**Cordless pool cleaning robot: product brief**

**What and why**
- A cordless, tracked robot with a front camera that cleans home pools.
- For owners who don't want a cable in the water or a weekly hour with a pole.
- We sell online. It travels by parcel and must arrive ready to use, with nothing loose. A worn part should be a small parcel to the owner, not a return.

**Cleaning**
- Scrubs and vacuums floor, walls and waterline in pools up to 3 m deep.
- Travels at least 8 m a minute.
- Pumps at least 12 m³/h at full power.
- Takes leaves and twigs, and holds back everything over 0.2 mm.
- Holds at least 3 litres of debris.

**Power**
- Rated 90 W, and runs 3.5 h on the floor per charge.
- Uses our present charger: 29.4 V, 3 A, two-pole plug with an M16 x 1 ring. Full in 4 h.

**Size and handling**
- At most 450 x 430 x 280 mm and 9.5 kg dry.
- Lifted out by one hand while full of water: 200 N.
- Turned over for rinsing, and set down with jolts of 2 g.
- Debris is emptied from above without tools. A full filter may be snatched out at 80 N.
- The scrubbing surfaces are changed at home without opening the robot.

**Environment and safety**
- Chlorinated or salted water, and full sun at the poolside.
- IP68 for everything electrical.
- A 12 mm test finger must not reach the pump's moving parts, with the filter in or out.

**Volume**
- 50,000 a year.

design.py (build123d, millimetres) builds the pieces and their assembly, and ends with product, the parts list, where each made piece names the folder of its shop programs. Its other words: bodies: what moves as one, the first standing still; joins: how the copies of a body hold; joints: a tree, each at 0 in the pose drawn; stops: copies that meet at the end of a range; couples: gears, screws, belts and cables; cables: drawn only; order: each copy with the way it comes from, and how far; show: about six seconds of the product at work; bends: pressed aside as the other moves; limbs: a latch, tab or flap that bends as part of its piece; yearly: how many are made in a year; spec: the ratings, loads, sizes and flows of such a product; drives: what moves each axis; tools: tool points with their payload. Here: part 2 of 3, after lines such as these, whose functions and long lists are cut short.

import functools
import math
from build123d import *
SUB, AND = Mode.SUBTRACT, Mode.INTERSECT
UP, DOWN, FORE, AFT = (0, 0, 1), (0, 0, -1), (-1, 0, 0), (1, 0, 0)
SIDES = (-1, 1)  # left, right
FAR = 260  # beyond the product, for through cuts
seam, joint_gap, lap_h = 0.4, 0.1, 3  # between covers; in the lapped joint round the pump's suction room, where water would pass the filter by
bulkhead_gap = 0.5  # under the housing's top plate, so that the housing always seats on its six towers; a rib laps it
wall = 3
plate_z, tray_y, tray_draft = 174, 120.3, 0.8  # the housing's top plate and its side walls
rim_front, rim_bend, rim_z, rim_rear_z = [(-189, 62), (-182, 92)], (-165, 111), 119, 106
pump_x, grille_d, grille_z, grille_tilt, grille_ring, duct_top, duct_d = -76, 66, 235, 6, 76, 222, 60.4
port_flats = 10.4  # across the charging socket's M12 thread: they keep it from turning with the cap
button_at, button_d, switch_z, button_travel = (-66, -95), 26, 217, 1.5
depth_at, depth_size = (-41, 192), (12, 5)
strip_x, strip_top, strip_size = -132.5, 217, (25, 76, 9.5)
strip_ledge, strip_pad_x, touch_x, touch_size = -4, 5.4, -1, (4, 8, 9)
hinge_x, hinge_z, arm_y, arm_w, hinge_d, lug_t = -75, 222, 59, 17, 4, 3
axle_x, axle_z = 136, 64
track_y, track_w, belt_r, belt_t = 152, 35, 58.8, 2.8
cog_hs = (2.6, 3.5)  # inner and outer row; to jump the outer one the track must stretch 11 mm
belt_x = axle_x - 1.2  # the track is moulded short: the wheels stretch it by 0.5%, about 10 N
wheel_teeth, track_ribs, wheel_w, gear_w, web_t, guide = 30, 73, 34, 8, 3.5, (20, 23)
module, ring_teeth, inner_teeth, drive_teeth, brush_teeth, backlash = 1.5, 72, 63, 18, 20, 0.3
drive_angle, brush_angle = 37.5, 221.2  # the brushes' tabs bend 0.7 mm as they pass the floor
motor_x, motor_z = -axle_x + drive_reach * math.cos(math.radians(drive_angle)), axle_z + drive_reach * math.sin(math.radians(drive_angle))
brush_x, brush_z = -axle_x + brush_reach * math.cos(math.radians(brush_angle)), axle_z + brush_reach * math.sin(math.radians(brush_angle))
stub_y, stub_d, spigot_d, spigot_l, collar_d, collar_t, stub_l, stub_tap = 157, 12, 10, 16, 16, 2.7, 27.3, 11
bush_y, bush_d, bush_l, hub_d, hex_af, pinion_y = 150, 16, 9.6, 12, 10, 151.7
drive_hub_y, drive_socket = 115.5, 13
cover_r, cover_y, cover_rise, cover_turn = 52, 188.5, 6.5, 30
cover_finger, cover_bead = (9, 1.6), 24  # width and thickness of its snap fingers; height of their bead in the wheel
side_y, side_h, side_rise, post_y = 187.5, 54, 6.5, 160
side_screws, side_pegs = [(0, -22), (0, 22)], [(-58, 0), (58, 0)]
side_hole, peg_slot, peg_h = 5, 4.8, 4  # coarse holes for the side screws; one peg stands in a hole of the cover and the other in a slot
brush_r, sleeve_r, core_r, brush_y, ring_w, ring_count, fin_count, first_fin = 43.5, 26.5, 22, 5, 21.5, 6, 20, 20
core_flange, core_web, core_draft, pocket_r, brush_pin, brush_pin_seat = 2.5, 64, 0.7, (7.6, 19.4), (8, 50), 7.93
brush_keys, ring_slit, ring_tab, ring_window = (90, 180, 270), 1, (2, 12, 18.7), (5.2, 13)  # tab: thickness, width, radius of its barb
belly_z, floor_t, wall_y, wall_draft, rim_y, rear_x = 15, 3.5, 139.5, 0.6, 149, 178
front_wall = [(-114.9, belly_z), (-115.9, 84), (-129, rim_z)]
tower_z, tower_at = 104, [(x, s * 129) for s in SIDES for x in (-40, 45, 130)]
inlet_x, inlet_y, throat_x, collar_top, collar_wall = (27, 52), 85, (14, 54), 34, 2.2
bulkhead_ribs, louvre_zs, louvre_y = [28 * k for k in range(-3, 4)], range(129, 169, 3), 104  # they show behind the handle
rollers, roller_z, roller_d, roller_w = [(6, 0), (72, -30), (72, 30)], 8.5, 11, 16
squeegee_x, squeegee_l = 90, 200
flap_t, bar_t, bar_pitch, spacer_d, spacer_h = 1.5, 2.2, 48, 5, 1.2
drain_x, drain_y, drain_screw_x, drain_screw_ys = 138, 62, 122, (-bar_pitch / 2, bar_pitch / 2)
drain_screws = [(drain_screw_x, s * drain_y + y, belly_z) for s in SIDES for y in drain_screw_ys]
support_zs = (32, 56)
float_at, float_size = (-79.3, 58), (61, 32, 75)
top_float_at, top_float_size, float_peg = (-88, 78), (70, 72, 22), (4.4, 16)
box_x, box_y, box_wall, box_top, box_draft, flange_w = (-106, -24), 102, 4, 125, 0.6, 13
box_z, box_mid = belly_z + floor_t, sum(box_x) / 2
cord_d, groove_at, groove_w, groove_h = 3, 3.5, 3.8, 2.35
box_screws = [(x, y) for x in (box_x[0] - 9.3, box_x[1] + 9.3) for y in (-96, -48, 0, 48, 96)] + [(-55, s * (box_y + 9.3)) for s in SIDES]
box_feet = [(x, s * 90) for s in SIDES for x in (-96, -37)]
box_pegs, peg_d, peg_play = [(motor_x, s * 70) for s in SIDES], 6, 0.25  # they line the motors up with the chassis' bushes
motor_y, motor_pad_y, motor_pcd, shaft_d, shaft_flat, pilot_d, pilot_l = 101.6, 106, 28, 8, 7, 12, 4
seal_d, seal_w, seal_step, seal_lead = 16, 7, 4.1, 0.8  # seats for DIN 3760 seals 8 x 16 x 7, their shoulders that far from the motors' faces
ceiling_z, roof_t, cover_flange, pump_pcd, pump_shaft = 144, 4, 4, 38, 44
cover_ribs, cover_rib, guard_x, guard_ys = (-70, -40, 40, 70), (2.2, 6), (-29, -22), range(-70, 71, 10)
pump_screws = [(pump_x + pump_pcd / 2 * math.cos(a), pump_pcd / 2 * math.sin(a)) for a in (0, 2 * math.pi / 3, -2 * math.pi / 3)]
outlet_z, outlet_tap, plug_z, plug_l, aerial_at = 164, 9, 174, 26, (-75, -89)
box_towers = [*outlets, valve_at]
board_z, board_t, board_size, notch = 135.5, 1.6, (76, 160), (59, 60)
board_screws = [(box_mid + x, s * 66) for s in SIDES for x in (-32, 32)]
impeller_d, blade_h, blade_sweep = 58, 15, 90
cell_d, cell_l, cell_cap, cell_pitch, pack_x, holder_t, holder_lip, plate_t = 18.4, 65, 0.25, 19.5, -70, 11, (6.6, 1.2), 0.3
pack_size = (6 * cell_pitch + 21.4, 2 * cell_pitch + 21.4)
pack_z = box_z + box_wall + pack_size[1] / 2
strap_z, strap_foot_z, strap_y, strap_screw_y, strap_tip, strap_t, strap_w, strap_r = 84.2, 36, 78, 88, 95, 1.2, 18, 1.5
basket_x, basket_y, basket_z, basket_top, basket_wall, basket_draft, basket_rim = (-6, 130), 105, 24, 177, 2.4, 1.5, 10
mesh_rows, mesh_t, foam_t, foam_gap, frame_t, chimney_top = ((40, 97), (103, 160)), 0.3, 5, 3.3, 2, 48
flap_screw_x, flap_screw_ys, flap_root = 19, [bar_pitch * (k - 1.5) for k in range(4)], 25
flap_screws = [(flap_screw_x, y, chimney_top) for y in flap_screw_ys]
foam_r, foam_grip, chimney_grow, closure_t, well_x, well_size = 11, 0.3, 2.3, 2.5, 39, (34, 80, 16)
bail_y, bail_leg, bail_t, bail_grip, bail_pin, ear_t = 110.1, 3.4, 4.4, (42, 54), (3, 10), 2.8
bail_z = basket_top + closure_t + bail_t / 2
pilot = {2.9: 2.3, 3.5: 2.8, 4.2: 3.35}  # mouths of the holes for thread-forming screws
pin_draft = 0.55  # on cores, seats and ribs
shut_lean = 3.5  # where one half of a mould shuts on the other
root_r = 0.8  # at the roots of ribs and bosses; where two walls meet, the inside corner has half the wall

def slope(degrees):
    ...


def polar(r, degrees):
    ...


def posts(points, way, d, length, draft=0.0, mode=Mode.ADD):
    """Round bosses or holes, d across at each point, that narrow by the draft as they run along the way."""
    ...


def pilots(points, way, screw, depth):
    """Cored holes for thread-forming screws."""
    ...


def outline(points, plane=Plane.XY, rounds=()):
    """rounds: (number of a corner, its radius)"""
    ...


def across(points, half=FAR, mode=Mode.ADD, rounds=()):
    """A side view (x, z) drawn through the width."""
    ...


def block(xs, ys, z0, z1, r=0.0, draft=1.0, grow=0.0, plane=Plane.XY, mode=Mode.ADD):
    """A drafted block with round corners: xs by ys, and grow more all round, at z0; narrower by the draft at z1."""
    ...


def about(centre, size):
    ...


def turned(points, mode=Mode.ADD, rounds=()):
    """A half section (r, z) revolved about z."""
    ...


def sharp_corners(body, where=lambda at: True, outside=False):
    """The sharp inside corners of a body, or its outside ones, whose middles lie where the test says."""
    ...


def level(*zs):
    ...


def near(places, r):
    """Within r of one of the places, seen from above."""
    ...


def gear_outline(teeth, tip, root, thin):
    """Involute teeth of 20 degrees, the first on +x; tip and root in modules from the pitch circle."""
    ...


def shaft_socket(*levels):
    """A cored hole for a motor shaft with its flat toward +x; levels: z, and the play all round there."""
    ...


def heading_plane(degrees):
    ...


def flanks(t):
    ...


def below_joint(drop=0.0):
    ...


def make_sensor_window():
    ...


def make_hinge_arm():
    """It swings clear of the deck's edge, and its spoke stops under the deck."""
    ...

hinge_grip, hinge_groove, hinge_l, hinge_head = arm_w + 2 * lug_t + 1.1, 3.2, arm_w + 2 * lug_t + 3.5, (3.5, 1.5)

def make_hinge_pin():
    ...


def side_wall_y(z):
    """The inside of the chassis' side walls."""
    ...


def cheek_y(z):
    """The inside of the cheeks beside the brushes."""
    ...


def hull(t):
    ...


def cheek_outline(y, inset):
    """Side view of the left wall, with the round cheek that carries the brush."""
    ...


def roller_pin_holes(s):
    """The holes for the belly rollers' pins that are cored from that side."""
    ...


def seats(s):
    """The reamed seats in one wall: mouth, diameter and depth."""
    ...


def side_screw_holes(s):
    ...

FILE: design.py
def make_chassis():
    left, web_y = (0, -1, 0), 143.7
    with BuildPart() as web:  # the left wall's ribs and bosses
        block((-FAR, FAR), (0, 130), 140, web_y, draft=0, plane=Plane.XZ)
        block((-axle_x, axle_x), about(axle_z, 2.2), 141, rim_y, plane=Plane.XZ)
        for x in (-axle_x, 0, axle_x):
            block(about(x, 2.2), (belly_z + 1.5, 104.5 + 12 * (x < 0)), 141, rim_y - 0.5, plane=Plane.XZ)
        posts([(x, -stub_y, axle_z) for x in (-axle_x, axle_x)], (0, 1, 0), 17, stub_y - 141, -1)
        posts([(x, -bush_y, z) for x, z in ((motor_x, motor_z), (brush_x, brush_z))], (0, 1, 0), 21.5, bush_y - 141, -1)
        posts([(x, -post_y, axle_z + z) for x, z in side_screws], (0, 1, 0), 9, post_y - 141, -1)
        posts([(x, -141, axle_z + z) for x, z in side_pegs], left, 5.2, post_y - 141, 1)
        fillet(sharp_corners(web, lambda at: at.Y > 1 - rim_y), root_r)
        extrude(cheek_outline(139, 1.2), FAR, dir=left, mode=AND)
    with BuildPart() as side:  # with its cheek and rim
        loft([cheek_outline(139, 0.02), cheek_outline(rim_y, 0.16)], ruled=True)
        loft([cheek_outline(web_y, 2.6), cheek_outline(rim_y + 1, 2.48)], ruled=True, mode=SUB)
        fillet(sharp_corners(side), 1.2)
        add(web.part)
        posts([(x, -post_y, axle_z + z) for x, z in side_pegs], left, pilot[4.2] - 0.1, peg_h, 1)
        extrude(outline([(0, 0), (-cheek_y(0), 0), (-cheek_y(130), 130), (0, 130)], Plane.YZ), FAR, both=True, mode=SUB)
    x, low, high = front_wall[2][0], rim_z - joint_gap, plate_z - wall - bulkhead_gap
    with BuildPart() as bulkhead:  # it closes the suction room up to the housing
        across([(x, low), (x + floor_t, low), (x + floor_t - 0.55, high), (x + 0.55, high)])
        add(flanks(wall + joint_gap), mode=AND)
        fillet(sharp_corners(bulkhead, lambda at: level(high)(at) and abs(at.Y) > louvre_y, outside=True), wall)  # clear of the housing's rounded corners
        for y in bulkhead_ribs:
            block((x - 2.9, x + 1.5), about(y, 2.2), low, high - 1, draft=pin_draft)
        with BuildSketch(Plane.YZ.offset(x + 1)):
            with Locations(*[(0, z) for z in louvre_zs]):
                Rectangle(2 * louvre_y, 1.4)
        extrude(amount=-1.7)
    with BuildPart() as lip:  # it stands inside the housing's edge, round the suction room
        block((x + 1, FAR), (-FAR, FAR), 90, 130, draft=0)
        add(below_joint(-lap_h), mode=AND)
        add(below_joint(1), mode=SUB)
        add(flanks(wall + joint_gap), mode=AND)
        block((-FAR, rear_x - 3.9), (5.2 - rim_y, rim_y - 5.2), 100, 130, r=23, draft=-pin_draft, mode=SUB)
    with BuildPart() as tub:
        add(hull(floor_t))
        fillet(sharp_corners(tub, lambda at: at.Z < plate_z, outside=True), floor_t / 2)
    with BuildPart() as walls:
        block((100, rear_x + 0.8), (0.3 - rim_y, rim_y - 0.3), rim_rear_z - 2.5, rim_rear_z - joint_gap, r=28, draft=0)  # the rim round the tail
        add([side.part, side.part.mirror(Plane.XZ), lip.part])
        add(tub.part, mode=SUB)
    with BuildPart() as chassis:
        add(hull(0))
        add(below_joint(joint_gap), mode=AND)
        add(tub.part, mode=SUB)
        # Screw towers for the housing, each tied to the wall
        with BuildPart():
            posts([(x, y, tower_z) for x, y in tower_at], DOWN, 13.6, tower_z - box_z + 1, -0.8)
            for x, y in tower_at:
                block(about(x, 1.2), sorted((y, math.copysign(wall_y + 1.2, y))), tower_z - 8, box_z - 1, draft=-pin_draft)
        fillet(sharp_corners(chassis, lambda at: near(tower_at, 13)(at) and 40 < at.Z < tower_z - 9), root_r)
        fillet(sharp_corners(chassis, lambda at: near(tower_at, 13)(at) and at.Z < 30), 0.7)
        posts([(x, y, tower_z - 3) for x, y in tower_at], DOWN, 9, tower_z, -0.8, mode=SUB)
        posts([(x, y, tower_z) for x, y in tower_at], DOWN, 4.5, 4, mode=SUB)
        # Inlet slot with its lip below; the collar above reaches 10 mm into the basket's chimney, and a basket turned round stands on it and keeps the lid open
        block(throat_x, (-inlet_y, inlet_y), box_z - 1, collar_top - 1.5, r=3, grow=collar_wall)
        block(throat_x, (-inlet_y, inlet_y), collar_top - 1.5, collar_top, r=3, draft=25, grow=collar_wall - (collar_top - box_z - 0.5) * slope(1))
        block(throat_x, (-inlet_y, inlet_y), box_z, collar_top + 1, r=3, draft=-1, mode=SUB)
        block(inlet_x, (-inlet_y + 1, inlet_y - 1), belly_z + 1, 9, r=3, draft=3, grow=2.6)
        block(inlet_x, (-inlet_y + 1, inlet_y - 1), box_z + 1, 8, r=3, draft=-1, mode=SUB)
        # Lugs of the rollers, the strip's slot, drains with bosses for their flaps
        with BuildPart():
            for x, y in rollers:
                for s in SIDES:
                    block(about(x, 9), about(y + s * (roller_w / 2 + 1.8), 3), belly_z + 1, roller_z - 4, draft=0.7)
            block(about(squeegee_x, 7.2), about(0, squeegee_l + 4), belly_z + 1, belly_z - 5, draft=0.6)
        with BuildPart(mode=SUB):
            for z in (belly_z - 5, box_z):
                block(about(squeegee_x, 2.6), about(0, squeegee_l - 0.3), belly_z + floor_t / 2, z, draft=-0.6)
            for s in SIDES:
                for k in (-1, 0, 1):
                    block(about(drain_x, 12), about(s * drain_y + 22 * k, 17), belly_z - 1, box_z + 1, r=2, draft=-1)
                add(roller_pin_holes(s))
        posts(drain_screws, UP, 6.4, 8.6, 1)
        pilots(drain_screws, UP, 2.9, 7)
        posts([(x, y, belly_z) for x, y in box_feet], UP, 3.9, floor_t, mode=SUB)
        with BuildSketch(Plane.XY.offset(belly_z)):  # a hole and a slot for the box's pegs
            with Locations(box_pegs[0]):
                Circle(peg_d / 2)
            with Locations(box_pegs[1]):
                SlotOverall(peg_d + 1.5, peg_d, rotation=90)
        extrude(amount=floor_t, mode=SUB)
        posts([(-118, 0, z) for z in support_zs], AFT, 3.2, 8, mode=SUB)
        fillet(sharp_corners(chassis, lambda at: level(belly_z, box_z)(at) and abs(at.Y) < 110), root_r)
        add([walls.part, bulkhead.part])
        with BuildPart(mode=SUB):
            for s in SIDES:
                add(side_screw_holes(s))
                for mouth, d, depth in seats(s):
                    posts([mouth], (0, -s, 0), d, depth)
        fillet(sharp_corners(chassis, lambda at: at.X < front_wall[0][0] and wall_y < abs(at.Y) < 141 and at.Z < rim_z - 1), 1.5)
    return chassis.part


def make_belly_roller():
    with BuildPart() as roller:
        r, w = roller_d / 2, roller_w / 2
        turned([(1.7, -w), (r - 0.8, -w), (r - 0.2, 0.8 - w), (r, 0), (r - 0.2, w - 0.8), (r - 0.8, w), (1.7, w), (1.61, 0)])
    return roller.part


squeegee_neck = [(0.5, 6.5), (2.2, 3.55), (1.5, 3.55), (1.5, -5.05), (2.6, -5.05), (2.6, -6.2)]  # a barb above the floor, a shoulder below
squeegee_section = [*[(-x, z) for x, z in squeegee_neck], (-0.6, -7), (2.5, -12.5), (3.4, -12), (1.7, -6.8), *squeegee_neck[::-1]]


def make_belly_strip():
    with BuildPart() as strip:
        extrude(outline(squeegee_section), squeegee_l / 2, both=True)
    return strip.part


drain_flap_size, flap_hole = (33, 72), spacer_d + 0.2


def make_drain_flap():
    with BuildPart() as flap:
        with BuildSketch():
            with Locations((drain_flap_size[0] / 2 - 6, 0)):
                RectangleRounded(*drain_flap_size, 4)
            with Locations(*[(0, y) for y in drain_screw_ys]):
                Circle(flap_hole / 2, mode=SUB)
        extrude(amount=flap_t)
    return flap.part


def make_flap_bar():
    """Clamps a flap's root; its two spacers seat on the bosses, with the rubber squeezed by a fifth."""
    spacers = [(0, s * bar_pitch / 2, 0) for s in SIDES]
    with BuildPart() as bar:
        block((-4, 4), about(0, bar_pitch + 22), spacer_h, spacer_h + bar_t, r=2)
        posts(spacers, UP, spacer_d, spacer_h)
        posts(spacers, UP, 3, spacer_h + bar_t, -1, SUB)
    return bar.part


def make_float():
    with BuildPart() as foam:
        block(about(0, float_size[0]), about(0, float_size[2]), 0, float_size[1], r=5, draft=2)
    return foam.part


# ---- Running gear: z points outward along each axle, and most pieces are symmetric about their x axis
def belt_frames(count):
    """Even places round the track's pitch line from its front: the point on the inner face, and the outward direction."""
    pitch = 4 * belt_x / (track_ribs - wheel_teeth)
    arc, run = wheel_teeth / 2 * pitch, 2 * belt_x
    for k in range(count):
        s = k * track_ribs * pitch / count
        flip, s = (-1, track_ribs * pitch - s) if s > arc + run else (1, s)
        turn = 180 - 180 * (min(s, arc / 2) + max(s - arc / 2 - run, 0)) / arc
        x, y = polar(belt_r, turn)
        yield Location((x - belt_x + min(max(s - arc / 2, 0), run), flip * y, 0), (0, 0, flip * turn))


def make_track():
    frames = list(belt_frames(2 * track_ribs))
    rib_h = axle_z - belt_r
    with BuildPart() as rib:
        extrude(outline([(belt_t - 0.5, -1.9), (rib_h, -1.1), (rib_h, 1.1), (belt_t - 0.5, 1.9)]), track_w)
        chamfer([e for e in rib.edges().filter_by(Axis.Y) if e.center().X > rib_h - 0.1], 2)
    with BuildPart() as cog:  # two rows, with the wheels' guide rib between them
        for z, h in zip((gear_w + web_t, guide[1] + 0.6), cog_hs):
            with BuildSketch(Plane.XY.offset(z)):
                Polygon((0.5, -3.9), (0.5, 3.9), (-h, 2.9), (-h, -2.9), align=None)
        extrude(amount=guide[0] - 0.6 - gear_w - web_t)
    with BuildPart() as track:
        with BuildSketch():
            SlotCenterToCenter(2 * belt_x, 2 * (belt_r + belt_t))
            SlotCenterToCenter(2 * belt_x, 2 * belt_r, mode=SUB)
        extrude(amount=track_w)
        add([frame * rib.part for frame in frames[::2]] + [frame * cog.part for frame in frames[1::2]])
    return track.part


dish_r, wheel_bore, wheel_hub = 53.2, stub_d + 0.2, (gear_w, 32)


def sprocket(cog_h, z):
    root, tip, points = belt_r - cog_h - 0.3, belt_r - 0.1, []
    for a in (360 / wheel_teeth * k for k in range(wheel_teeth)):
        points += [polar(root, a - 2.4), polar(tip, a - 1.4), polar(tip, a + 1.4), polar(root, a + 2.4)]
    return outline(points, Plane.XY.offset(z))


@functools.cache
def make_idler_wheel():
    mid, web_top = sum(guide) / 2, gear_w + web_t
    with BuildPart() as part:
        extrude(sprocket(cog_hs[0], mid), mid - gear_w, dir=DOWN, taper=0.6)
        extrude(sprocket(cog_hs[1], mid), wheel_w - mid, dir=UP, taper=0.6)
        turned([(0, guide[0]), (belt_r - 0.6, guide[0]), (belt_r, mid), (belt_r - 0.6, guide[1]), (0, guide[1])])
        # Dished from outside and ribbed, with a bead for the cover's fingers
        turned([(9.2, web_top), (dish_r - 0.3, web_top), (dish_r + 0.1, wheel_w), (0, wheel_w), (0, wheel_hub[1]), (8.9, wheel_hub[1])], SUB, [(0, 1.5), (1, 1.5)])
        with BuildPart():
            for k in range(6):
                block((8.3, dish_r + 0.6), (-1.1, 1.1), web_top - 1, wheel_w - 5, draft=0.6, plane=heading_plane(60 * k))
        fillet(sharp_corners(part, lambda at: math.hypot(at.X, at.Y) < dish_r and at.Z < cover_bead), root_r)
        turned([(dish_r + 0.45, cover_bead - 1.2), (dish_r + 0.45, cover_bead + 3.7), (dish_r - 0.75, cover_bead)])
        posts([(*polar(32, 30 + 60 * k), gear_w) for k in range(6)], UP, 18, web_t, -1, mode=SUB)
        posts([(0, 0, 0)], UP, wheel_bore, wheel_w, mode=SUB)
    return part.part


def make_drive_wheel():
    """The idler wheel with a gear ring on its back."""
    with BuildPart() as part:
        add(make_idler_wheel())
        with BuildSketch():
            add(gear_outline(ring_teeth, 1, 1.25, backlash / 2))
            add(gear_outline(inner_teeth, 1.25, 0.9, -backlash / 2), mode=SUB)
        extrude(amount=gear_w)
    return part.part


def make_stub_axle():
    r, spigot = stub_d / 2, spigot_d / 2 + 0.04
    with BuildPart() as axle:
        turned([(0, -spigot_l), (spigot - 0.6, -spigot_l), (spigot, 1 - spigot_l), (spigot, 0), (collar_d / 2, 0), (collar_d / 2, collar_t),
                (r, collar_t), (r, stub_l - 0.5), (r - 0.5, stub_l),
                (2.5, stub_l), (2.5, stub_l - stub_tap), (2.1, stub_l - stub_tap), (2.1, stub_l - stub_tap - 3), (0, stub_l - stub_tap - 4.2)])
    return axle.part


def cover_face(t):
    """The wheel cover's dome, t below its surface: three channels with three scoops between them."""
    with BuildPart() as dome:
        with BuildSketch(Plane.XZ):
            with BuildLine():
                ThreePointArc((0, cover_rise - t), (26, cover_rise - 1.1 - t), (cover_r - 3 - t / 2, 2 - t))
                Polyline((cover_r - 3 - t / 2, 2 - t), (cover_r - t, -t / 2), (cover_r + 0.2 - t, -5), (0, -5), (0, cover_rise - t))
            make_face()
        revolve(axis=Axis.Z)
        if t:
            fillet(sharp_corners(dome, level(-t / 2), outside=True), t / 2)
        e = 0.55 * t
        channel = [(20 - e, -6 - e), (44 + e, -8 - e), (44 + e, 8 + e), (20 - e, 6 + e)], [(13 - e, -9 - e), (48 + e, -15 - e), (48 + e, 15 + e), (13 - e, 9 + e)]
        scoop = [(32 - e, 0), (33, -19 - e), (37 + e, 0), (33, 19 + e)], [(17 - e, 0), (34, -38 - e), (53 + e, 0), (34, 38 + e)]
        for k in range(3):
            for turn, (floor, mouth) in ((120 * k, channel), (120 * k + 60, scoop)):
                plane = heading_plane(turn)
                loft([outline(floor, plane.offset(0.4 - t)), outline(mouth, plane.offset(cover_rise + 0.5 - t))], ruled=True, mode=SUB)
    return dome.part


cover_foot, cover_barb, cover_slit = track_y + wheel_w - 5 - cover_y, track_y + cover_bead - 0.55 - cover_y, -2.6


def cover_finger_lanes():
    with BuildPart() as lanes:
        with BuildSketch(Plane.XY.offset(cover_barb - 3)):
            with PolarLocations(cover_r, 3):
                Rectangle(8, cover_finger[0])
        extrude(amount=-cover_barb + 2, taper=-shut_lean)
    return lanes.part


def cover_reliefs():
    """Slits beside the three snap fingers, and a notch for the screwdriver that prises the cover off."""
    with BuildPart() as reliefs:
        for heading, width, top in [(120 * k, cover_finger[0] + 4.8, cover_slit) for k in range(3)] + [(-18, 8.5, -1.3)]:
            block((cover_r - 4, cover_r + 2), about(0, width), cover_foot, top, draft=shut_lean, plane=heading_plane(heading))
    return reliefs.part


def make_wheel_cover():
    r, t = cover_r + 0.3, cover_finger[1]
    with BuildPart() as fingers:  # each lets go at 25 N
        turned([(r - t - 0.35, cover_slit + 0.5), (r - 0.2, cover_slit + 0.5), (r, cover_barb + 0.65), (r + 0.65, cover_barb), (r + 0.65, cover_barb - 0.4),
                (r - 0.3, cover_barb - 2.2), (r - t, cover_barb - 2.2)])
        add(cover_finger_lanes(), mode=AND)
    with BuildPart() as cover:
        add(cover_face(0))
        posts([(0, 0, cover_rise - 0.45)], UP, 22, 1, -30, mode=SUB)  # the centre disc
        add(cover_face(2.4), mode=SUB)
        turned([(cover_r - 2.2, -5), (cover_r + 0.2, -5), (cover_r + 0.3, cover_foot), (cover_r - 2, cover_foot)])  # its skirt stands on the wheel's ribs
        add(cover_reliefs(), mode=SUB)
        add(fingers.part)
    return cover.part


def side_cover_form(t):
    with BuildPart() as form:
        with BuildSketch(Plane.YZ):
            with BuildLine():
                ThreePointArc((t / 3 - 40, side_rise - 1 - t), (0, side_rise - t), (40 - t / 3, side_rise - 1 - t))
                Polyline((40 - t / 3, side_rise - 1 - t), (side_h - t, 1.6 - 0.8 * t), (side_h + 0.2 - t, -10 - t), (t - side_h - 0.2, -10 - t),
                         (t - side_h, 1.6 - 0.8 * t), (t / 3 - 40, side_rise - 1 - t))
            make_face()
        extrude(amount=120, both=True)
        if not t:
            for s in SIDES:  # bevelled bays round the wheels
                posts([(s * axle_x, 0, -11)], UP, 2 * cover_r + 5, 13, -1, mode=SUB)
                posts([(s * axle_x, 0, 1.6)], UP, 2 * cover_r + 5.4, 6, -62, mode=SUB)
                block(about(s * axle_x, 70), (-60, 60), -11, 0, draft=20, mode=SUB)
    return form.part


def side_cover_hollow():
    with BuildPart() as hollow:
        add(side_cover_form(2.8))
        fillet(sharp_corners(hollow, lambda at: at.Z > -5 and abs(at.X) < 1, outside=True), 1.4)
        for s in SIDES:
            posts([(s * axle_x, 0, 0)], UP, 2 * cover_r + 8, 6, -62, mode=SUB)
    return hollow.part


def make_side_cover():
    ends = [(x, y, post_y - side_y) for x, y in side_screws + side_pegs]
    with BuildPart() as cover:
        add(side_cover_form(0))
        add(side_cover_hollow(), mode=SUB)
        posts(ends, UP, 8.4, side_y - post_y + side_rise - 1.6, -0.6)
        fillet(sharp_corners(cover, near(ends, 5)), root_r)
        pilots(ends, UP, 4.2, side_y - post_y + 2.5)
        with BuildSketch(Plane(ends[-1])):
            SlotOverall(peg_slot, pilot[4.2] + 0.1)
        extrude(amount=peg_h + 1, taper=pin_draft, mode=SUB)
    return cover.part


def make_bush():
    r, bore = bush_d / 2 + 0.04, hub_d / 2
    with BuildPart() as bush:
        turned([(bore + 0.13, 1.4), (10, 1.4), (10, 0), (r, 0), (r, 2.6 - bush_l), (r - 0.4, -bush_l), (bore + 0.03, -bush_l)])
    return bush.part


def pinion(teeth, reach, width=gear_w):
    """A cored gear on a hub that reaches inward."""
    root = module * (teeth / 2 - 1.25)
    with BuildPart() as part:
        extrude(gear_outline(teeth, 1, 1.25, backlash / 2), width, dir=UP)
        turned([(6, width), (6.1, 2.6), (root - 2.3, 2.6), (root - 2.2, width)], mode=SUB)
        posts([(0, 0, 0)], DOWN, hub_d + 0.05, reach, pin_draft)
    return part.part


def make_drive_pinion():
    """It runs in the chassis' bush and slides on the motor's flat, on which it can tilt by 0.7 degrees: the two may be 0.4 mm out of line."""
    end = drive_hub_y - pinion_y
    with BuildPart() as part:
        add(pinion(drive_teeth, -end))
        shaft_socket((end, 0.6), (end + drive_socket - 8, 0.05), (end + drive_socket, 0.05))  # a lead-in, and a straight seat of 8 mm
        posts([(0, 0, gear_w)], DOWN, 6.6, gear_w - end - drive_socket - 3, pin_draft, SUB)
    return part.part


core_end, hub_end = brush_y + core_flange + ring_count * ring_w, 139.9  # the hub runs against the bush


def make_brush_pinion():
    with BuildPart() as part:
        add(pinion(brush_teeth, pinion_y - hub_end - 0.3, gear_w - 0.7))  # narrower, to clear the wheel's web at full end play
        with BuildSketch(Plane.XY.offset(hub_end + 0.3 - pinion_y)):
            RegularPolygon(hex_af / 2, 6, major_radius=False)
        extrude(amount=-18, taper=0.6)
        posts([(0, 0, gear_w)], DOWN, 6.4, 45, 0.6, mode=SUB)
    return part.part


def core_pocket(z, depth, grow=0.0):
    """Half section of a ring pocket of the brush core, from its mouth at z."""
    (inner, outer), lean = pocket_r, abs(depth) * slope(core_draft)
    return [(inner - grow, z), (outer + grow, z), (outer + grow - lean, z + depth), (inner - grow + lean, z + depth)]


def core_windows():
    with BuildPart() as windows:
        for k in range(ring_count):
            block(about(0, ring_window[0]), about(core_flange + (k + 0.5) * ring_w, ring_window[1]), core_r - 4.5, sleeve_r + 4, draft=-1, plane=Plane.YZ)
    return windows.part


def make_brush_core():
    """A keyed tube on a web and a long hub: round at the inner end, a hexagon at the driven one."""
    length, hub = core_end - brush_y, hub_end - brush_y
    with BuildPart() as core:
        turned([(0, 0), (sleeve_r + 1, 0), (sleeve_r + 1, core_flange - 0.4), (core_r, core_flange), (core_r, length), (0, length)])
        for heading in brush_keys:
            block((core_r - 1, core_r + 1.5), (-1.7, 1.7), 1, length - 2, draft=0, plane=heading_plane(heading))
        add(core_windows(), mode=SUB)
        for z, depth in ((0, core_web), (length, -core_web)):
            turned(core_pocket(z, depth), SUB, [(2, 1.5), (3, 1.5)])
        posts([(0, 0, length)], UP, 2 * pocket_r[0], hub - length, 1)
        posts([(0, 0, 0)], UP, brush_pin[0] + 0.65, core_web, pin_draft, SUB)
        with BuildSketch(Plane.XY.offset(hub)):
            RegularPolygon(hex_af / 2 - 0.03, 6, major_radius=False)
        extrude(amount=length - core_web - hub, taper=0.6, mode=SUB)
    return core.part


def make_brush_float():
    with BuildPart() as foam:
        turned(core_pocket(0, core_web - 2, 0.4))
        block((ring_tab[2] - 2.8, core_r), (-core_r, core_r), 0, core_web, draft=-pin_draft, mode=SUB)  # room for the rings' barbs
    return foam.part


def make_brush_ring():
    """One row of tabs, slit along its smooth band. It wraps round the core, and the barbs at its ends go into a window there; a worn ring is peeled off in place."""
    (t, w, barb), slit, pitch = ring_tab, ring_slit / 2, 360 / fin_count
    with BuildPart() as ring:
        with BuildSketch():
            Circle(sleeve_r)
            Circle(core_r - 0.2, mode=SUB)
            with PolarLocations(core_r, len(brush_keys), brush_keys[0], 270):
                Rectangle(3.4, 3.6, mode=SUB)
            with Locations((core_r, 0)):
                Rectangle(12, ring_slit, mode=SUB)
        extrude(amount=ring_w)
        with BuildSketch(Plane.XY.offset(0.4)):
            with PolarLocations(0, fin_count - 2, first_fin, 360 - 2 * pitch):  # two are left out for the smooth band
                Polygon((sleeve_r - 1, -1.2), (brush_r - 0.3, -3.6), (brush_r - 0.1, -2.6), (sleeve_r - 1, 1.2), align=None)
        extrude(amount=ring_w - 0.8)
        hook = [(core_r, slit), (core_r, slit + t), (barb, slit + t), (barb, slit + t + 0.7), (barb - 2.5, slit + t - 0.6), (barb - 2.5, slit)]
        for s in SIDES:
            extrude(outline([(x, s * y) for x, y in hook], Plane.XY.offset((ring_w - w) / 2)), w, dir=UP)
    return ring.part


def front_wall_x(z):
    (x0, z0), (x1, z1), _ = front_wall
    return x0 + (x1 - x0) * (z - z0) / (z1 - z0)


def make_brush_support():
    """Carries the brushes' pin from the chassis' front wall. x is aft and y up."""
    foot = lambda z: (front_wall_x(z) - brush_x, z - brush_z)
    with BuildSketch() as plate:
        Circle(sleeve_r + 0.5)
        Polygon((0, -20), foot(support_zs[0] - 8), foot(support_zs[1] + 8), (0, 22), align=None)
    with BuildPart() as support:
        extrude(plate.sketch, 1.5, both=True)
        w = brush_y - 0.4
        turned([(0, -w), (7.3, -w), (7.5, 0), (7.3, w), (0, w)])
        turned([(sleeve_r - 1.4, -3), (sleeve_r + 0.9, -3), (sleeve_r + 1, 0), (sleeve_r + 0.9, 3), (sleeve_r - 1.4, 3), (sleeve_r - 1.5, 0)])
        feet = [(foot(z)[0] - 0.05, foot(z)[1], 0) for z in support_zs]
        posts(feet, FORE, 6.4, 12)
        pilots([(x + 1, y, 0) for x, y, _ in feet], FORE, 2.9, 11.5)
        Hole(brush_pin_seat / 2)
    return support.part


# ---- Sealed box and what it holds
box_ys = (-box_y, box_y)
motor_screws = [(motor_x + s * motor_pcd / 2, motor_z) for s in SIDES]
flange_z = box_top - 4.4


def seal_seat(faces, way, seals, mode):
    """From a motor's face: the bore for its pilot, then a shoulder, a straight seat and a lead-in for its shaft seals."""
    at = lambda depth: [Vector(face) + Vector(way) * depth for face in faces]
    posts(at(-2), way, pilot_d + 0.05, seal_step + 2, mode=mode)
    posts(at(seal_step), way, seal_d, seals * seal_w, mode=mode)
    posts(at(seal_step + seals * seal_w), way, seal_d, 2 * seal_lead, -30, mode)


def box_side_holes(s):
    with BuildPart() as holes:
        seal_seat([(motor_x, s * motor_y, motor_z)], (0, s, 0), 1, Mode.ADD)
        posts([(x, s * 100, z) for x, z in motor_screws], (0, s, 0), 3.2, 8, -pin_draft)
    return holes.part


def make_motor_box():
    floor = box_z + box_wall
    with BuildPart() as box:
        block(box_x, box_ys, box_top, box_z, r=8, draft=box_draft, grow=box_wall)
        block(box_x, box_ys, box_top, flange_z + 0.4, r=8, grow=flange_w)
        block(box_x, box_ys, flange_z + 0.4, flange_z, r=8, draft=math.degrees(math.atan(10 / 0.4)), grow=flange_w - 0.06)
        fillet(sharp_corners(box, lambda at: at.Z < flange_z + 0.2), 1.2)
        posts([(x, y, flange_z + 1) for x, y in box_screws], DOWN, 6.2, 9, 1)
        with BuildPart():  # ribs against the water's pressure
            for y in (-72, -24, 24, 72):
                block((box_x[1] + 1, box_x[1] + 10), about(y, 2.8), flange_z + 1, box_z + 10, draft=pin_draft)
                block((box_x[0] - 5.6, box_x[0] - 1), about(y, 2.8), flange_z + 1, box_z + 10, draft=pin_draft)
        fillet(sharp_corners(box, lambda at: box_z + 15 < at.Z < flange_z - 15), root_r)
        for s in SIDES:
            posts([(motor_x, s * (motor_y + seal_step + seal_w + seal_lead), motor_z)], (0, -s, 0), 20.6, 10, -1)
            posts([(x, s * motor_pad_y, z) for x, z in motor_screws], (0, -s, 0), 8, 3, -2)
        block(box_x, box_ys, box_top, floor, r=8, draft=box_draft, mode=SUB)
        for s, (x, z) in ((s, screw) for s in SIDES for screw in motor_screws):  # upright lands, on which the motors stand square
            block(about(x, 6), sorted((s * motor_y, s * (box_y + 1))), z - 22, z + 13, draft=0)
        posts([(x, y, box_z) for x, y in box_pegs], DOWN, peg_d - peg_play, floor_t - 1.2)
        posts([(x, y, belly_z + 1.2) for x, y in box_pegs], DOWN, peg_d - peg_play, 1, 35)
        with BuildSketch(Plane.XY.offset(box_top)):  # groove for a 3 mm cord
            with Locations((box_mid, 0)):
                for mode, e in ((Mode.ADD, groove_at + groove_w / 2), (SUB, groove_at - groove_w / 2)):
                    RectangleRounded(box_x[1] - box_x[0] + 2 * e, 2 * (box_y + e), 8 + e, mode=mode)
        extrude(amount=-groove_h, mode=SUB)
        pilots([(x, y, box_top) for x, y in box_screws], DOWN, 2.9, 10.5)
        # Blind bosses for the belly screws and the battery strap; stops for the pack
        posts([(x, y, floor - 1) for x, y in box_feet], UP, 8, 12, 1)
        pilots([(x, y, box_z) for x, y in box_feet], UP, 3.5, 12)
        straps = [(pack_x, s * strap_screw_y, strap_foot_z) for s in SIDES]
        posts(straps, DOWN, 7, strap_foot_z - floor + 1, -1)
        pilots(straps, DOWN, 3.5, strap_foot_z - floor)
        for s in SIDES:
            block(about(pack_x, 62), about(s * (pack_size[0] / 2 + 1.4), 2.4), floor - 1, floor + 8)
            block(about(pack_x, cell_l - 2 * holder_t - 0.6), about(s * 49, 2.4), floor - 1, floor + 4)
            add(box_side_holes(s), mode=SUB)
        fillet(sharp_corners(box, level(floor)), 1.1)  # the cell holder leaves room for no more
    return box.part


outlet_cord, outlet_seat = 1.5, 1.15


def make_box_cover():
    top = ceiling_z + roof_t
    with BuildPart() as cover:
        block(box_x, box_ys, box_top, box_top + cover_flange, r=8, grow=flange_w)
        block(box_x, box_ys, box_top + 1, top, r=8, draft=2, grow=roof_t)
        fillet(sharp_corners(cover), roof_t / 2)
        for y in cover_ribs:
            block((box_x[0] - 1, box_x[1] + 1), about(y, cover_rib[0]), top - 1, top + cover_rib[1])
        posts([(top_float_at[0], s * cover_ribs[-1], top - 1) for s in SIDES], UP, *float_peg, 1)
        with BuildPart():  # bars up to the top plate, 8 mm apart, between the basket's well and the impeller
            for y in guard_ys:
                block(guard_x, about(y, 2.4), top - 1, plate_z - wall - 0.5, draft=pin_draft)
        posts([(pump_x, 0, top - 1)], UP, 22, ceiling_z + seal_step + 2 * seal_w + seal_lead - top + 1, 1)
        posts([(x, y, outlet_z) for x, y in box_towers], DOWN, 19.6, outlet_z - top + 1, -1)
        fillet(sharp_corners(cover, level(top)), root_r)
        block(box_x, box_ys, box_top, ceiling_z, r=8, draft=2, mode=SUB)
        fillet(sharp_corners(cover, level(ceiling_z)), roof_t / 2)
        bosses = [(x, y, board_z + board_t) for x, y in board_screws]
        posts(bosses, UP, 6, ceiling_z - board_z, -1)
        pilots(bosses, UP, 2.9, 8.7)
        seal_seat([(pump_x, 0, ceiling_z)], UP, 2, SUB)  # two seals in a row, with grease between them
        posts([(x, y, ceiling_z) for x, y in pump_screws], UP, 3.3, roof_t, mode=SUB)
        # Towers for the sockets and the relief valve, tapped M12 x 1 under an O-ring's seat
        posts([(x, y, ceiling_z) for x, y in box_towers], UP, 13.6, outlet_z - outlet_tap - ceiling_z, 1, SUB)
        posts([(x, y, outlet_z) for x, y in box_towers], DOWN, 12, outlet_tap, mode=SUB)
        posts([(x, y, outlet_z) for x, y in box_towers], DOWN, 15.8, outlet_seat, mode=SUB)
        posts([(x, y, box_top) for x, y in box_screws], UP, 3.2, cover_flange, -1, SUB)
    return cover.part


def make_top_float():
    """It is pushed onto a peg and a rib of the box's cover, under the top plate, and pulls off to free the screws."""
    (length, width, height), rib_y = top_float_size, cover_ribs[-1] - top_float_at[1]
    with BuildPart() as foam:
        block(about(0, length), about(0, width), 0, height, r=5, draft=shut_lean)
        block((-length, length), about(rib_y, cover_rib[0] + 0.2), 0, cover_rib[1] + 0.5, mode=SUB)
        block((-length, length), about(rib_y, cover_rib[0] + 0.2), 0, root_r, draft=45, grow=root_r, mode=SUB)  # room for the rib's root
        posts([(0, rib_y, 0)], UP, float_peg[0] - 0.7, float_peg[1], 1, SUB)
    return foam.part


collar_size = (9.6, 20, 4)


def make_socket_collar():
    """The top plate squeezes it by 30% onto a socket, which closes the plug's hole."""
    with BuildPart() as collar:
        with BuildSketch():
            Circle(collar_size[1] / 2)
            Circle(collar_size[0] / 2, mode=SUB)
        extrude(amount=collar_size[2])
    return collar.part


def make_main_board():
    with BuildPart() as board:
        with BuildSketch():
            RectangleRounded(*board_size, 2)
            with Locations((-board_size[0] / 2, 0)):
                RectangleRounded(2 * notch[0], notch[1], 4, mode=SUB)
            with Locations(*[(x - box_mid, y) for x, y in board_screws]):
                Circle(1.6, mode=SUB)
        extrude(amount=board_t)
    return board.part


def twisted(points, turn):
    """A plan that rises through the blades' height as it turns clockwise."""
    return Solid.extrude_linear_with_rotation(outline(points), (0, 0, 0), (0, 0, blade_h), -turn)


def under_blade():
    """What lies beneath one blade."""
    with BuildPart() as room:
        add(twisted([polar(4, -110), polar(40, -110), polar(45, -55), (40, 0), (4, 0)], blade_sweep))
        extrude(outline([polar(3, -101), polar(36, -101), polar(50, -50), polar(36, 1), polar(3, 1)]), blade_h, dir=UP, taper=shut_lean, mode=AND)
    return room.part


def make_impeller():
    socket = ceiling_z + pump_shaft - plate_z
    with BuildPart() as blade:
        add(twisted([(6, -1.4), (impeller_d / 2 - 0.1, -3), (impeller_d / 2 - 0.1, 3), (6, 1.4)], blade_sweep))
        block((0, impeller_d), (-impeller_d, 0), 0, blade_h, draft=0, mode=AND)  # blunt edges
    with BuildPart() as root:  # under a blade the hub's draft runs the other way
        posts([(0, 0, 0)], UP, 15.8, blade_h, -0.7)
        add(under_blade(), mode=AND)
    with BuildPart() as impeller:
        turned([(0, 0), (7.7, 0), (7.5, blade_h + 0.5), (6, socket + 3), (0, socket + 3)])
        with PolarLocations(0, 3):
            add(root.part + blade.part)
        shaft_socket((0, socket * slope(pin_draft) - 0.04), (socket, -0.04))
        Hole(1.65)
    return impeller.part


cell_grid = [(cell_pitch * (i - 3), cell_pitch * (j - 1)) for i in range(7) for j in range(3)]


def make_cell_holder():
    """The cells' ends lie at z = 0, against ribs that also keep the plates apart. A holder grips each end, so that no cell can rock."""
    with BuildPart() as ribs:
        for k in (-3.5, -1.5, 0.5, 2.5, 3.5):
            block(about(k * cell_pitch, holder_lip[0]), about(0, pack_size[1]), 0, -holder_lip[1], draft=0)
        block(about(0, pack_size[0]), about(0, pack_size[1]), 0, -holder_lip[1], r=9, draft=0, mode=AND)
    with BuildPart() as holder:
        block(about(0, pack_size[0]), about(0, pack_size[1]), 0, holder_t, r=9, draft=pin_draft)
        posts([(x, y, 0) for x, y in cell_grid], UP, cell_d - 0.08, holder_t, -pin_draft, SUB)
        posts([(cell_pitch * (i - 2.5), cell_pitch * (j - 0.5), holder_t) for i in range(6) for j in range(2)], DOWN, 6, holder_t, pin_draft, mode=SUB)
        add(ribs.part)
    return holder.part


plate_w, plate_l, plate_hole = 12, 2 * cell_pitch + 12, 4


def cell_plate(columns):
    with BuildPart() as plate:
        with BuildSketch():
            RectangleRounded(plate_w + (columns - 1) * cell_pitch, plate_l, 2)
            with GridLocations(1, cell_pitch, 1, 2):
                Circle(plate_hole / 2, mode=SUB)
        extrude(amount=plate_t)
    return plate.part


def make_link_plate():
    return cell_plate(2)


def make_end_plate():
    return cell_plate(1)


def make_battery_strap():
    """A hat section over the pack; z = 0 is the underside of its crown."""
    drop = strap_foot_z - strap_z
    with BuildPart() as strap:
        with BuildSketch(Plane.XZ) as section:
            half = [(strap_y + strap_t, strap_t), (strap_y + strap_t, drop + strap_t), (strap_tip, drop + strap_t), (strap_tip, drop), (strap_y, drop), (strap_y, 0)]
            Polygon(*[(-x, z) for x, z in half], *half[::-1], align=None)
            corners = lambda x, z: [v for v in section.vertices() if math.isclose(abs(v.X), x) and abs(v.Y - z) < 0.01]
            fillet(corners(strap_y, 0) + corners(strap_y + strap_t, drop + strap_t), strap_r)
            fillet(corners(strap_y + strap_t, strap_t) + corners(strap_y, drop), strap_r + strap_t)
        extrude(amount=strap_w / 2, both=True)
        posts([(s * strap_screw_y, 0, drop) for s in SIDES], UP, 4, strap_t, mode=SUB)
    return strap.part


pad_size = (128, 18, 4)


def make_battery_pad():
    with BuildPart() as pad:
        with BuildSketch():
            RectangleRounded(*pad_size[:2], 2)
        extrude(amount=pad_size[2])
    return pad.part


# ---- Filter
basket_ys = (-basket_y, basket_y)
basket_mid = sum(basket_x) / 2
basket_faces = [(0, (basket_x[1] - basket_x[0]) / 2, 2 * basket_y), (90, basket_y, basket_x[1] - basket_x[0])]  # heading, distance from the middle, width


def basket_face(heading):
    """The outside of one wall: x along it, y down from the top edge, z inward."""
    _, reach, _ = basket_faces[heading % 180 // 90]
    out = Vector(*polar(1, heading), 0)
    return Plane(Vector(basket_mid, 0, basket_top) + out * reach, x_dir=out.cross(Vector(DOWN)), z_dir=-out + Vector(UP) * slope(basket_draft))


def mesh_width(heading):
    return basket_faces[heading % 180 // 90][2] - 34

def basket_windows(heading, out=0.0):
    """Square to the wall's top edge, as the slides leave them; out: for the foam's frame."""
    reach = basket_faces[heading % 180 // 90][1] + out
    count, span = 4 if heading % 180 == 0 else 2, mesh_width(heading) - 2
    plane = Plane((basket_mid, 0, 0), x_dir=(*polar(1, heading + 90), 0), z_dir=(*polar(1, heading), 0))
    with BuildPart() as windows:
        for k in range(count):
            for rows in mesh_rows:
                block(about(span * ((k + 0.5) / count - 0.5), span / count - 6), rows, reach - 7, reach + 1, r=3, draft=-1, plane=plane)
        if heading % 180 == 0 and not out:  # for the closure's barbs
            block((-16, 16), (167, 170.5), reach - 3, reach + 1, draft=0, plane=plane)
    return windows.part


def basket_room(t):
    with BuildPart() as room:
        block(basket_x, basket_ys, basket_top, basket_z + t, r=12, draft=basket_draft, grow=-t)
        block(throat_x, (-inlet_y, inlet_y), basket_z, chimney_top - basket_wall + t, r=3, grow=chimney_grow + t, mode=SUB)
    return room.part


def bail_pin_hole(s):
    with BuildPart() as hole:
        posts([(basket_mid, s * basket_y, bail_z)], (0, s, 0), bail_pin[0] - 0.03, 2 * basket_rim)
    return hole.part


def make_basket():
    with BuildPart() as basket:
        add(basket_room(0))
        block(basket_x, basket_ys, plate_z, basket_top, r=12, grow=basket_rim)
        add(basket_room(basket_wall), mode=SUB)
        block((inlet_x[0] + 1, inlet_x[1]), (2 - inlet_y, inlet_y - 2), chimney_top - 3, chimney_top + 1, r=3, draft=0, mode=SUB)
        block(throat_x, (-inlet_y, inlet_y), basket_z, basket_z + 1, r=3, draft=45, grow=chimney_grow + 0.95, mode=SUB)  # lead-in for the chassis' collar
        for y in (s * bail_y + k * (bail_leg + ear_t + 0.5) / 2 for s in SIDES for k in SIDES):  # the bail's ears
            block(about(basket_mid, 10), about(y, ear_t), basket_top - 1, bail_z + 4.5, draft=pin_draft)
        add([bail_pin_hole(s) for s in SIDES], mode=SUB)
        posts(flap_screws, DOWN, 6, 9, 1)
        pilots(flap_screws, DOWN, 2.9, 7)
        add([basket_windows(heading) for heading in range(0, 360, 90)], mode=SUB)
    return basket.part


def make_bail():
    """The basket's handle, about its pins: it lies aft on the closure."""
    (near, far), w = bail_grip, bail_y + bail_leg / 2
    with BuildPart() as bail:
        with BuildSketch() as plan:
            with Locations((far / 2, 0)):
                Rectangle(far, 2 * w)
            with Locations((0, 0)):
                RectangleRounded(2 * near, 2 * (w - bail_leg), 8, mode=SUB)
            fillet(plan.vertices().group_by(Axis.X)[-1], 16)
        extrude(amount=bail_t / 2, both=True)
        chamfer([e for e in bail.edges().filter_by(Plane.XY) if e.center().X > 1], 0.8)
        for s in SIDES:
            posts([(0, s * w, 0)], (0, -s, 0), 8, bail_leg)
            posts([(0, s * w, 0)], (0, -s, 0), bail_pin[0] + 0.3, bail_leg, mode=SUB)
    return bail.part


mesh_h = mesh_rows[1][1] - mesh_rows[0][0] + 7


def mesh_panel(heading):
    with BuildPart() as panel:
        with BuildSketch():
            RectangleRounded(mesh_width(heading), mesh_h, 3)
        extrude(amount=mesh_t)
    return panel.part


def make_wide_mesh():
    return mesh_panel(0)


def make_narrow_mesh():
    return mesh_panel(90)


foam_zs = (mesh_rows[1][1] + 5, mesh_rows[0][0] - 6)


def foam_flat(heading, z):
    """The straight length of one of the sleeve's walls."""
    return basket_faces[heading % 180 // 90][2] - 2 * (foam_grip + foam_r + (basket_top - z) * slope(basket_draft))


def make_foam_sleeve():
    """A strip of reticulated foam, 40 pores an inch, welded into a band; its 0.6 mm pores cost the pump under 0.1 kPa."""
    with BuildPart() as sleeve:
        for r, mode in ((foam_r + foam_t, Mode.ADD), (foam_r, SUB)):
            for z in foam_zs:
                with BuildSketch(Plane((basket_mid, 0, z))):
                    RectangleRounded(foam_flat(90, z) + 2 * r, foam_flat(0, z) + 2 * r, r)
            loft(ruled=True, mode=mode)
    return sleeve.part


frame_top, frame_ledge, frame_out = mesh_rows[1][1] + 6.5, mesh_rows[0][0] - 6.3, foam_gap + frame_t


def round_basket(gap, low, top=frame_top, mode=Mode.ADD):
    """The basket's taper, that far outside its wall."""
    return block(basket_x, basket_ys, top, low, r=12, draft=basket_draft, grow=gap - (basket_top - top) * slope(basket_draft), mode=mode)


def make_foam_frame():
    """Pushed up over the foam, it squeezes it by a third round every window, so that the flow can't lift it off the basket."""
    with BuildPart() as frame:
        round_basket(frame_out, frame_ledge - frame_t)
        round_basket(foam_gap, frame_ledge, mode=SUB)
        round_basket(0.4, frame_ledge - frame_t, frame_ledge, SUB)
        add([basket_windows(heading, frame_out) for heading in range(0, 360, 90)], mode=SUB)
    return frame.part


tab_w, tab_side = 28, [(-3.4, 2), (-0.5, 0.5), (4.5, 4.1), (13, 4.5), (13, 6.5), (3.3, 6.5)]


def closure_wells(t):
    with BuildPart() as wells:
        for s in SIDES:
            block(about(basket_mid + s * well_x, well_size[0]), about(0, well_size[1]), basket_top + closure_t, basket_top - well_size[2] - t, r=8, draft=3, grow=t)
    return wells.part


def make_basket_closure():
    lip = -basket_wall - 0.3
    with BuildPart() as closure:
        block(basket_x, basket_ys, basket_top + 1, basket_top - 10, r=12, draft=basket_draft, grow=lip)
        block(basket_x, basket_ys, basket_top + 1, basket_top - 10, r=12, draft=-1, grow=lip - 2, mode=SUB)
        block(basket_x, basket_ys, basket_top, basket_top + closure_t, r=12)
        add(closure_wells(2))
        add(closure_wells(0), mode=SUB)  # finger wells: the bail's grip lies over the rear one
        for x, s in zip(basket_x, SIDES):
            face = x + s * (lip - 0.3)
            across([(face - s * 0.5, 171.35), (face + s * 1.2, 169.65), (face + s * 1.2, 169.3), (face - s * 0.5, 167.2)], tab_w / 2)
            across([(x + s * out, basket_top + z) for out, z in tab_side], tab_w / 2)  # the thumb's tab peels the barb under it out at 11 N
    return closure.part


flap_size = (41, 2 * inlet_y + 2)


def make_inlet_flap():
    with BuildPart() as flap:
        with BuildSketch():
            with Locations((flap_size[0] / 2 - 5, 0)):
                RectangleRounded(*flap_size, 3)
            with Locations(*[(0, y) for y in flap_screw_ys]):
                Circle(flap_hole / 2, mode=SUB)
        extrude(amount=flap_t)
    return flap.part


# ---- Bought parts
def cross_recess(d, top):
    for size in ((0.9 * d, 0.22 * d), (0.22 * d, 0.9 * d)):
        with Locations((0, 0, top)):
            Box(*size, 0.7 * d, mode=SUB)


@functools.cache
def make_tapping_screw(d, length):
    head, high = 1.89 * d, 0.83 * d
    with BuildPart() as screw:
        turned([(0, -length), (0.1 * d, -length), (d / 2, 0.8 * d - length), (d / 2, 0), (head / 2, 0), (head / 2, 0.57 * high), (0.62 * d, high), (0, high)])
        cross_recess(d, high)
    return screw.part


@functools.cache
def make_machine_screw(d, length, head, high):
    with BuildPart() as screw:
        turned([(0, -length), (0.38 * d, -length), (d / 2, 0.12 * d - length), (d / 2, 0), (head / 2, 0), (head / 2, 0.45 * high), (0.53 * d, high), (0, high)])
        cross_recess(d, high)
    return screw.part


@functools.cache
def make_ring(bore, outside, thick):
    """A washer, a clip or a seal."""
    with BuildPart() as ring:
        turned([(bore / 2, 0), (outside / 2, 0), (outside / 2, thick), (bore / 2, thick)])
    return ring.part


@functools.cache
def make_nut(d, flats, thick):
    with BuildPart() as nut:
        with BuildSketch():
            RegularPolygon(flats / 2, 6, major_radius=False)
            Circle(d / 2, mode=SUB)
        extrude(amount=thick)
    return nut.part


@functools.cache
def make_pin(d, length):
    with BuildPart() as pin:
        Cylinder(d / 2, length, align=(Align.CENTER, Align.CENTER, Align.MIN))
        chamfer(pin.edges().filter_by(GeomType.CIRCLE), 0.1 * d)
    return pin.part


def make_clip():
    with BuildPart() as clip:
        add(make_ring(hinge_groove, 7, 0.6))
        block((0, 4), (-1.35, 1.35), 0, 0.6, draft=0, mode=SUB)
    return clip.part


def make_shaft_seal():
    with BuildPart() as seal:
        r, lip = seal_d / 2 + 0.15, shaft_d / 2 - 0.2
        turned([(lip + 0.8, 0), (r - 0.4, 0), (r, 0.6), (r, seal_w), (r - 1.4, seal_w), (r - 1.4, 2), (lip + 1.6, 2), (lip + 1.4, 6), (lip + 0.5, 6),
                (lip, 4.6), (lip + 0.7, 2.4), (lip, 1)])
    return seal.part


def make_gasket():
    with BuildSketch() as run:
        RectangleRounded(box_x[1] - box_x[0] + 2 * groove_at, 2 * (box_y + groove_at), 8 + groove_at)
    path = run.sketch.face().outer_wire()
    with BuildPart() as gasket:
        with BuildSketch(Plane(path @ 0, z_dir=path % 0)):
            Circle(cord_d / 2)
        sweep(path=path)
    return gasket.part


gearmotor_d, gearbox_l, gearmotor_l, gearmotor_shaft, pump_d, pump_l = 36, 31, 70, 26.5, 57, 55
gearmotor_taps = [(s * motor_pcd / 2, 0) for s in SIDES]
pump_taps = [(x - pump_x, y) for x, y in pump_screws]


def make_gearmotor():
    r = gearmotor_d / 2
    with BuildPart() as motor:
        turned([(0, -gearmotor_l), (r - 2, -gearmotor_l), (r - 0.4, 2 - gearmotor_l), (r - 0.4, -gearbox_l), (r, -gearbox_l), (r, 0),
                (pilot_d / 2 - 0.02, 0), (pilot_d / 2 - 0.02, pilot_l),
                (shaft_d / 2 + 0.03, pilot_l), (shaft_d / 2 + 0.03, -20), (0, -20)])
        posts([(x, y, 0) for x, y in gearmotor_taps], DOWN, 3, 9.5, mode=SUB)
    return motor.part


def motor_shaft(inside, length, flat):
    with BuildPart() as shaft:
        turned([(0, -inside), (shaft_d / 2, -inside), (shaft_d / 2, length - 0.5), (shaft_d / 2 - 0.5, length), (0, length)])
        block((shaft_flat - shaft_d / 2, 5), (-5, 5), length - flat, length, draft=0, mode=SUB)
    return shaft.part


def make_gearmotor_shaft():
    return motor_shaft(19.9, gearmotor_shaft, 14)


def make_pump_motor():
    r = pump_d / 2
    with BuildPart() as motor:
        turned([(0, -pump_l), (r - 3, -pump_l), (r, 3 - pump_l), (r, -1), (r - 1, 0), (pilot_d / 2 - 0.02, 0), (pilot_d / 2 - 0.02, pilot_l),
                (shaft_d / 2 + 0.03, pilot_l),
                (shaft_d / 2 + 0.03, 5 - pump_l), (0, 5 - pump_l)])
        posts([(x, y, 0) for x, y in pump_taps], DOWN, 3, 9.5, mode=SUB)
    return motor.part


def make_pump_shaft():
    with BuildPart() as shaft:
        add(motor_shaft(pump_l - 5.1, pump_shaft, 17))
        posts([(0, 0, pump_shaft)], DOWN, 3, 10.5, mode=SUB)
    return shaft.part


def make_cell():
    r, rim = cell_d / 2, cell_l - cell_cap
    with BuildPart() as cell:
        turned([(0, 0), (r - 0.4, 0), (r, 0.5), (r, rim - 0.5), (r - 0.4, rim), (5.5, rim), (5.5, rim - 1), (4, rim - 1), (4, cell_l), (0, cell_l)])
    return cell.part


def make_protection_board():
    with BuildPart() as board:
        block((-31, 31), (-20, 20), 0, 2, r=2, draft=0)
        block((-20, 20), (-16, 16), 2, 6, draft=0)
    return board.part


def make_box_socket(poles):
    """M12 x 1 into the cover, M8 x 1 for the plug."""
    high = plug_z - outlet_z
    with BuildPart() as socket:
        turned([(0, -8), (6, -8), (6, 0), (8.9, 0), (8.9, 1.2), (5, 1.2), (5, high), (4, high), (4, high - 7.5), (0, high - 7.5)])
        with BuildSketch(Plane.XY.offset(1.2)):
            RegularPolygon(7, 6, major_radius=False)
            Circle(4.5, mode=SUB)
        extrude(amount=3)
        posts([(*polar(2.2, 360 * k / poles), high - 7.5) for k in range(poles)], UP, 2.4 / math.sqrt(poles), 1.4)
    return socket.part


def make_relief_valve():
    with BuildPart() as valve:
        turned([(3, -8), (6, -8), (6, 0), (8.9, 0), (8.9, 1.2), (0, 1.2), (0, 0), (3, 0)])
        with BuildSketch(Plane.XY.offset(1.2)):
            RegularPolygon(7, 6, major_radius=False)
        extrude(amount=3.8)
        for k in range(6):
            posts([(*polar(5, 30 + 60 * k), 3)], (*polar(1, 30 + 60 * k), 0), 2, 3, mode=SUB)
    return valve.part


def make_plug(poles):
    with BuildPart() as plug:
        turned([(0, -6), (4, -6), (4, 0), (5, 0), (5, 9), (4.6, 9.4), (4.6, 18), (2.8, plug_l), (0, plug_l)])
        posts([(*polar(2.2, 360 * k / poles), -6) for k in range(poles)], UP, 2.4 / math.sqrt(poles), 3, mode=SUB)
    return plug.part


def make_outlet_ring():
    with BuildPart() as ring:
        Torus(6 + outlet_cord / 2, outlet_cord / 2)
    return ring.part


def make_aerial():
    with BuildPart() as aerial:
        block((-20, 20), (-5, 5), 0, 0.8, r=1, draft=0)
    return aerial.part


def make_charging_socket():
    """M12 with two flats through the deck, M16 x 1 for the cap or the charger's plug."""
    with BuildPart() as socket:
        turned([(0, -16), (4, -16), (4, -11), (6, -11), (6, 0), (11, 0), (11, 2), (8, 2), (8, 13), (5.5, 13), (5.5, 4), (0, 4)])
        for s in SIDES:
            block((-6, 6), about(s * (port_flats / 2 + 1), 2), -11, 0, draft=0, mode=SUB)
        posts([(0, s * 2.2, 4) for s in SIDES], UP, 1.5, 7)
    return socket.part


def make_switch():
    with BuildPart() as switch:
        turned([(0, -15), (5.5, -15), (6, -14), (6, -5), (6.6, -2.3), (6.6, -2.05), (6, -2.05), (6, 0), (7.5, 0), (7.5, 2), (3.55, 2),
                (3.55, -3 - button_travel), (0, -3 - button_travel)])
    return switch.part


def make_switch_plunger():
    with BuildPart() as plunger:
        turned([(0, -3), (3.5, -3), (3.5, 15.5), (3, 16), (0, 16)])
    return plunger.part


def make_camera():
    with BuildPart() as camera:
        turned([(0, -11), (8.45, -11), (8.45, -0.5), (5.2, -0.5), (5.2, 0.8), (3.2, 0.8), (2.6, 0.2), (0, 0.6)])
    return camera.part


def make_depth_sensor():
    with BuildPart() as sensor:
        block(about(0, depth_size[0] - 0.2), about(0, depth_size[1] - 0.2), -9, 0, r=1, draft=0)
        posts([(2, 0, 0)], DOWN, 2.6, 1.5, mode=SUB)
    return sensor.part


@functools.cache
def make_disc(d, thick):
    with BuildPart() as disc:
        turned([(0, 0), (d / 2, 0), (d / 2, thick), (0, thick)])
    return disc.part


def make_touch_pad():
    with BuildPart() as pad:
        Box(*touch_size, align=(Align.CENTER, Align.CENTER, Align.MIN))
    return pad.part


def make_potting():
    length, width, depth = strip_size
    with BuildPart() as resin:
        block(about(0, length), about(0, width), -depth, strip_ledge - 1, r=2, grow=-1.3)
    return resin.part


# ---- Assembly
def facing(at, way, x_dir=None):
    return Plane(at, x_dir=x_dir, z_dir=way).location


def outward(s, x, y, z, turn=0.0):
    """On an axle of side s, y from the midline; turn runs from aft toward up on either side."""
    return facing((x, s * y, z), (0, s, 0), AFT) * Rot(0, 0, -s * turn)


def pair(x, y, z, turn=0.0):
    return [outward(s, x, y, z, turn) for s in SIDES]


def copies(name, *numbers):
    """The names of copies 1 to n, or of those listed."""
    return [f"{name}-{k}" for k in (range(1, numbers[0] + 1) if len(numbers) == 1 else numbers)]


axles = [(s, x) for x in (-axle_x, axle_x) for s in SIDES]
drive_turn, idler_turn = drive_angle + 180, 180 / wheel_teeth
brush_turn = 108 + brush_angle * (1 - inner_teeth / brush_teeth) % (4 * 360 / brush_teeth)  # in mesh, with the smooth band forward and up
cell_ends = about(pack_x, cell_l)
pack_top = pack_z + cell_pitch + cell_d / 2
cover_top = ceiling_z + roof_t
hinge_pin_y = arm_y + arm_w / 2 + lug_t + 0.35
button_z = switch_z + 16 - 9.3
# Groups of three cells alternate, so the link plates lie behind and in front by turns
link_places = [(cell_ends[1 - k % 2] - plate_t * (k % 2), cell_pitch * (k - 2.5)) for k in range(6)]
end_places = [(cell_ends[0] - plate_t, -3 * cell_pitch), (cell_ends[1], 3 * cell_pitch)]
cell_places = [facing((cell_ends[k // 3 % 2], y, pack_z + z), FORE if k // 3 % 2 else AFT) for k, (y, z) in enumerate(cell_grid)]
mesh_place = lambda heading: basket_face(heading).location * Pos(0, basket_top - (mesh_rows[0][0] + mesh_rows[1][1]) / 2, basket_wall)

if __name__ == "__main__":
    here = Location()
    track, drive_wheel, idler_wheel, wheel_cover, side_cover = make_track(), make_drive_wheel(), make_idler_wheel(), make_wheel_cover(), make_side_cover()
    stub, bush, drive_pinion, brush_pinion, brush_core, brush_ring = make_stub_axle(), make_bush(), make_drive_pinion(), make_brush_pinion(), make_brush_core(), make_brush_ring()
    roller, drain_flap, foam_float, arm, hinge_pin, clip, window = make_belly_roller(), make_drain_flap(), make_float(), make_hinge_arm(), make_hinge_pin(), make_clip(), make_sensor_window()
    gearmotor, gearmotor_output, seal, cell, holder = make_gearmotor(), make_gearmotor_shaft(), make_shaft_seal(), make_cell(), make_cell_holder()
    collar, outlet_ring, top_float, flap_bar, brush_float = make_socket_collar(), make_outlet_ring(), make_top_float(), make_flap_bar(), make_brush_float()
    link_plate, end_plate, wide_mesh, narrow_mesh = make_link_plate(), make_end_plate(), make_wide_mesh(), make_narrow_mesh()
    small, medium, m3 = make_tapping_screw(2.9, 9.5), make_tapping_screw(2.9, 13), make_machine_screw(3, 12, 5.6, 2.4)
    assembly = Compound(children=[
        here * make_chassis(),  # Chassis-1
        *[facing((x, y, roller_z), (0, 1, 0)) * roller for x, y in rollers],  # Belly roller
        *[facing((x, y - 12, roller_z), (0, 1, 0)) * make_pin(3, 24) for x, y in rollers],  # Roller pin
        outward(-1, squeegee_x, 0, belly_z) * make_belly_strip(),  # Belly strip-1
        *[Pos(drain_screw_x, s * drain_y, belly_z - flap_t) * drain_flap for s in SIDES],  # Drain flap
        *[place * flap_bar for place in [facing((drain_screw_x, s * drain_y, belly_z), DOWN, AFT) for s in SIDES] + [Pos(flap_screw_x, s * bar_pitch, chimney_top) for s in SIDES]],  # Flap bar
        *[facing((x, y, z - spacer_h - bar_t), DOWN) * small for x, y, z in drain_screws],  # Drain screw
        *[facing((float_at[0], s * side_wall_y(float_at[1]), float_at[1]), (0, -s, slope(wall_draft)), AFT) * foam_float for s in SIDES],  # Float
        *[outward(s, x, stub_y, axle_z) * stub for s, x in axles],  # Stub axle
        *[place * bush for place in pair(motor_x, bush_y, motor_z) + pair(brush_x, bush_y, brush_z)],  # Bush
        outward(-1, brush_x, 0, brush_z) * make_brush_support(),  # Brush support-1
        outward(-1, brush_x, -brush_pin[1] / 2, brush_z) * make_pin(*brush_pin),  # Brush pin-1
